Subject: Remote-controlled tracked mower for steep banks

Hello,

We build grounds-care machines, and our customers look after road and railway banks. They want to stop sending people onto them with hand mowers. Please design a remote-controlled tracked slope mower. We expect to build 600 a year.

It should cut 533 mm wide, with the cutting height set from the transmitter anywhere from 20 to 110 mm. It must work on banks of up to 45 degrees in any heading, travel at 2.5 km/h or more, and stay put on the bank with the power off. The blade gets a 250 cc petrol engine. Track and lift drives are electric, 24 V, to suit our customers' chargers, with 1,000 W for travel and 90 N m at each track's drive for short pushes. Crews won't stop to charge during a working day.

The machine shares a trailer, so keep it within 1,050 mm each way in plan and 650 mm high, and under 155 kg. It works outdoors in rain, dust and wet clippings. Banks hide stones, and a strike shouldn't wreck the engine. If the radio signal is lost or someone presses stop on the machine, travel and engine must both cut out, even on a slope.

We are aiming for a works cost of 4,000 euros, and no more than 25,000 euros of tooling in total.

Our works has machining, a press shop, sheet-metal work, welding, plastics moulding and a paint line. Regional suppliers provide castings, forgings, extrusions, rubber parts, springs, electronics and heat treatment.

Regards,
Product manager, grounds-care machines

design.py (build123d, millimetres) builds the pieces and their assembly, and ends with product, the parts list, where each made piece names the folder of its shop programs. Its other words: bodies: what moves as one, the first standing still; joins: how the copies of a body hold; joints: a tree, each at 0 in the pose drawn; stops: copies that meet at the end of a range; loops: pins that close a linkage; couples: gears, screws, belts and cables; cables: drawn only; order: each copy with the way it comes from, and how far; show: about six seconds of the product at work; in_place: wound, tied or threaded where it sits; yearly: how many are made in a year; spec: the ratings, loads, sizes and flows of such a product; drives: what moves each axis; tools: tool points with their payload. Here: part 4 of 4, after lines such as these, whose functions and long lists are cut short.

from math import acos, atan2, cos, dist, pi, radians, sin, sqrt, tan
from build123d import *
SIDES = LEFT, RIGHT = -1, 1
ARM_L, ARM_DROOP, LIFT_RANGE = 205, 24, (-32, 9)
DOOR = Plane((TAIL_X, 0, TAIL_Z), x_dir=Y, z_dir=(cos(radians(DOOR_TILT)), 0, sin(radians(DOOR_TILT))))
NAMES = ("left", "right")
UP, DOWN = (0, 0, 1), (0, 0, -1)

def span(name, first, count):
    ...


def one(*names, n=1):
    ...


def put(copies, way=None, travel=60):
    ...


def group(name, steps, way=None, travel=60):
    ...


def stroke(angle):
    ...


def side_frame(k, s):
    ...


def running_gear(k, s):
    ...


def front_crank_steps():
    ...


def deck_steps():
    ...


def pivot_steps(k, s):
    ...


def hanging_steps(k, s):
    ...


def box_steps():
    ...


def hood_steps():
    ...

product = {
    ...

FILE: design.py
    "order": [
        *group("left frame", side_frame(0, LEFT)), put(span("Cross tube", 1, 2), (0, 1, 0)),
        *group("box", [put(one("Rear box")), put(span("Door nut", 1, 6), tuple(-DOOR.z_dir), 10), put(span("Door jamb", 1, 2), tuple(DOOR.z_dir), 20)], (0, 1, 0)),
        *group("right frame", side_frame(1, RIGHT), (0, 1, 0)), put(span("Corner plate", 1, 2), DOWN, 35),
        *[step for k, s in enumerate(SIDES) for step in running_gear(k, s)],
        *group("front crank", front_crank_steps(), UP, 100),
        *[step for k, s in enumerate(SIDES) for step in pivot_steps(k, s)],
        *group("deck", deck_steps(), DOWN, 400),
        *[step for k, s in enumerate(SIDES) for step in hanging_steps(k, s)],
        *[{"put": [copy], "in_place": "wound"} for copy in span("Track", 1, 2)],
        *box_steps(),
        *group("hood", hood_steps(), UP, 300), *[put(span("Hood screw", 5 * k + 1, 5), (0, s, 0), 20) for k, s in enumerate(SIDES)],
    ],
    "show": [
        {"light": True, "seconds": 0.4},
        {"move": {"left lift": stroke(LIFT_RANGE[1]), "blade": 720}, "seconds": 0.8},
        {"move": {"left lift": stroke(LIFT_RANGE[0] + 8), "blade": 2160}, "seconds": 1.4},
        {"move": {"left track": 360, "right track": 360, "blade": 4680}, "seconds": 2, "steady": True},
        {"move": {"left track": 540, "right track": 180, "blade": 5760, "left lift": 0}, "seconds": 1.4},
    ],
    "spec": {"size": [910, 930, 549], "grams": 143000, "volts": 24, "watts": 1000,
             "loads": [{"joint": f"{name} track", "newton_metres": 90} for name in NAMES]},
}
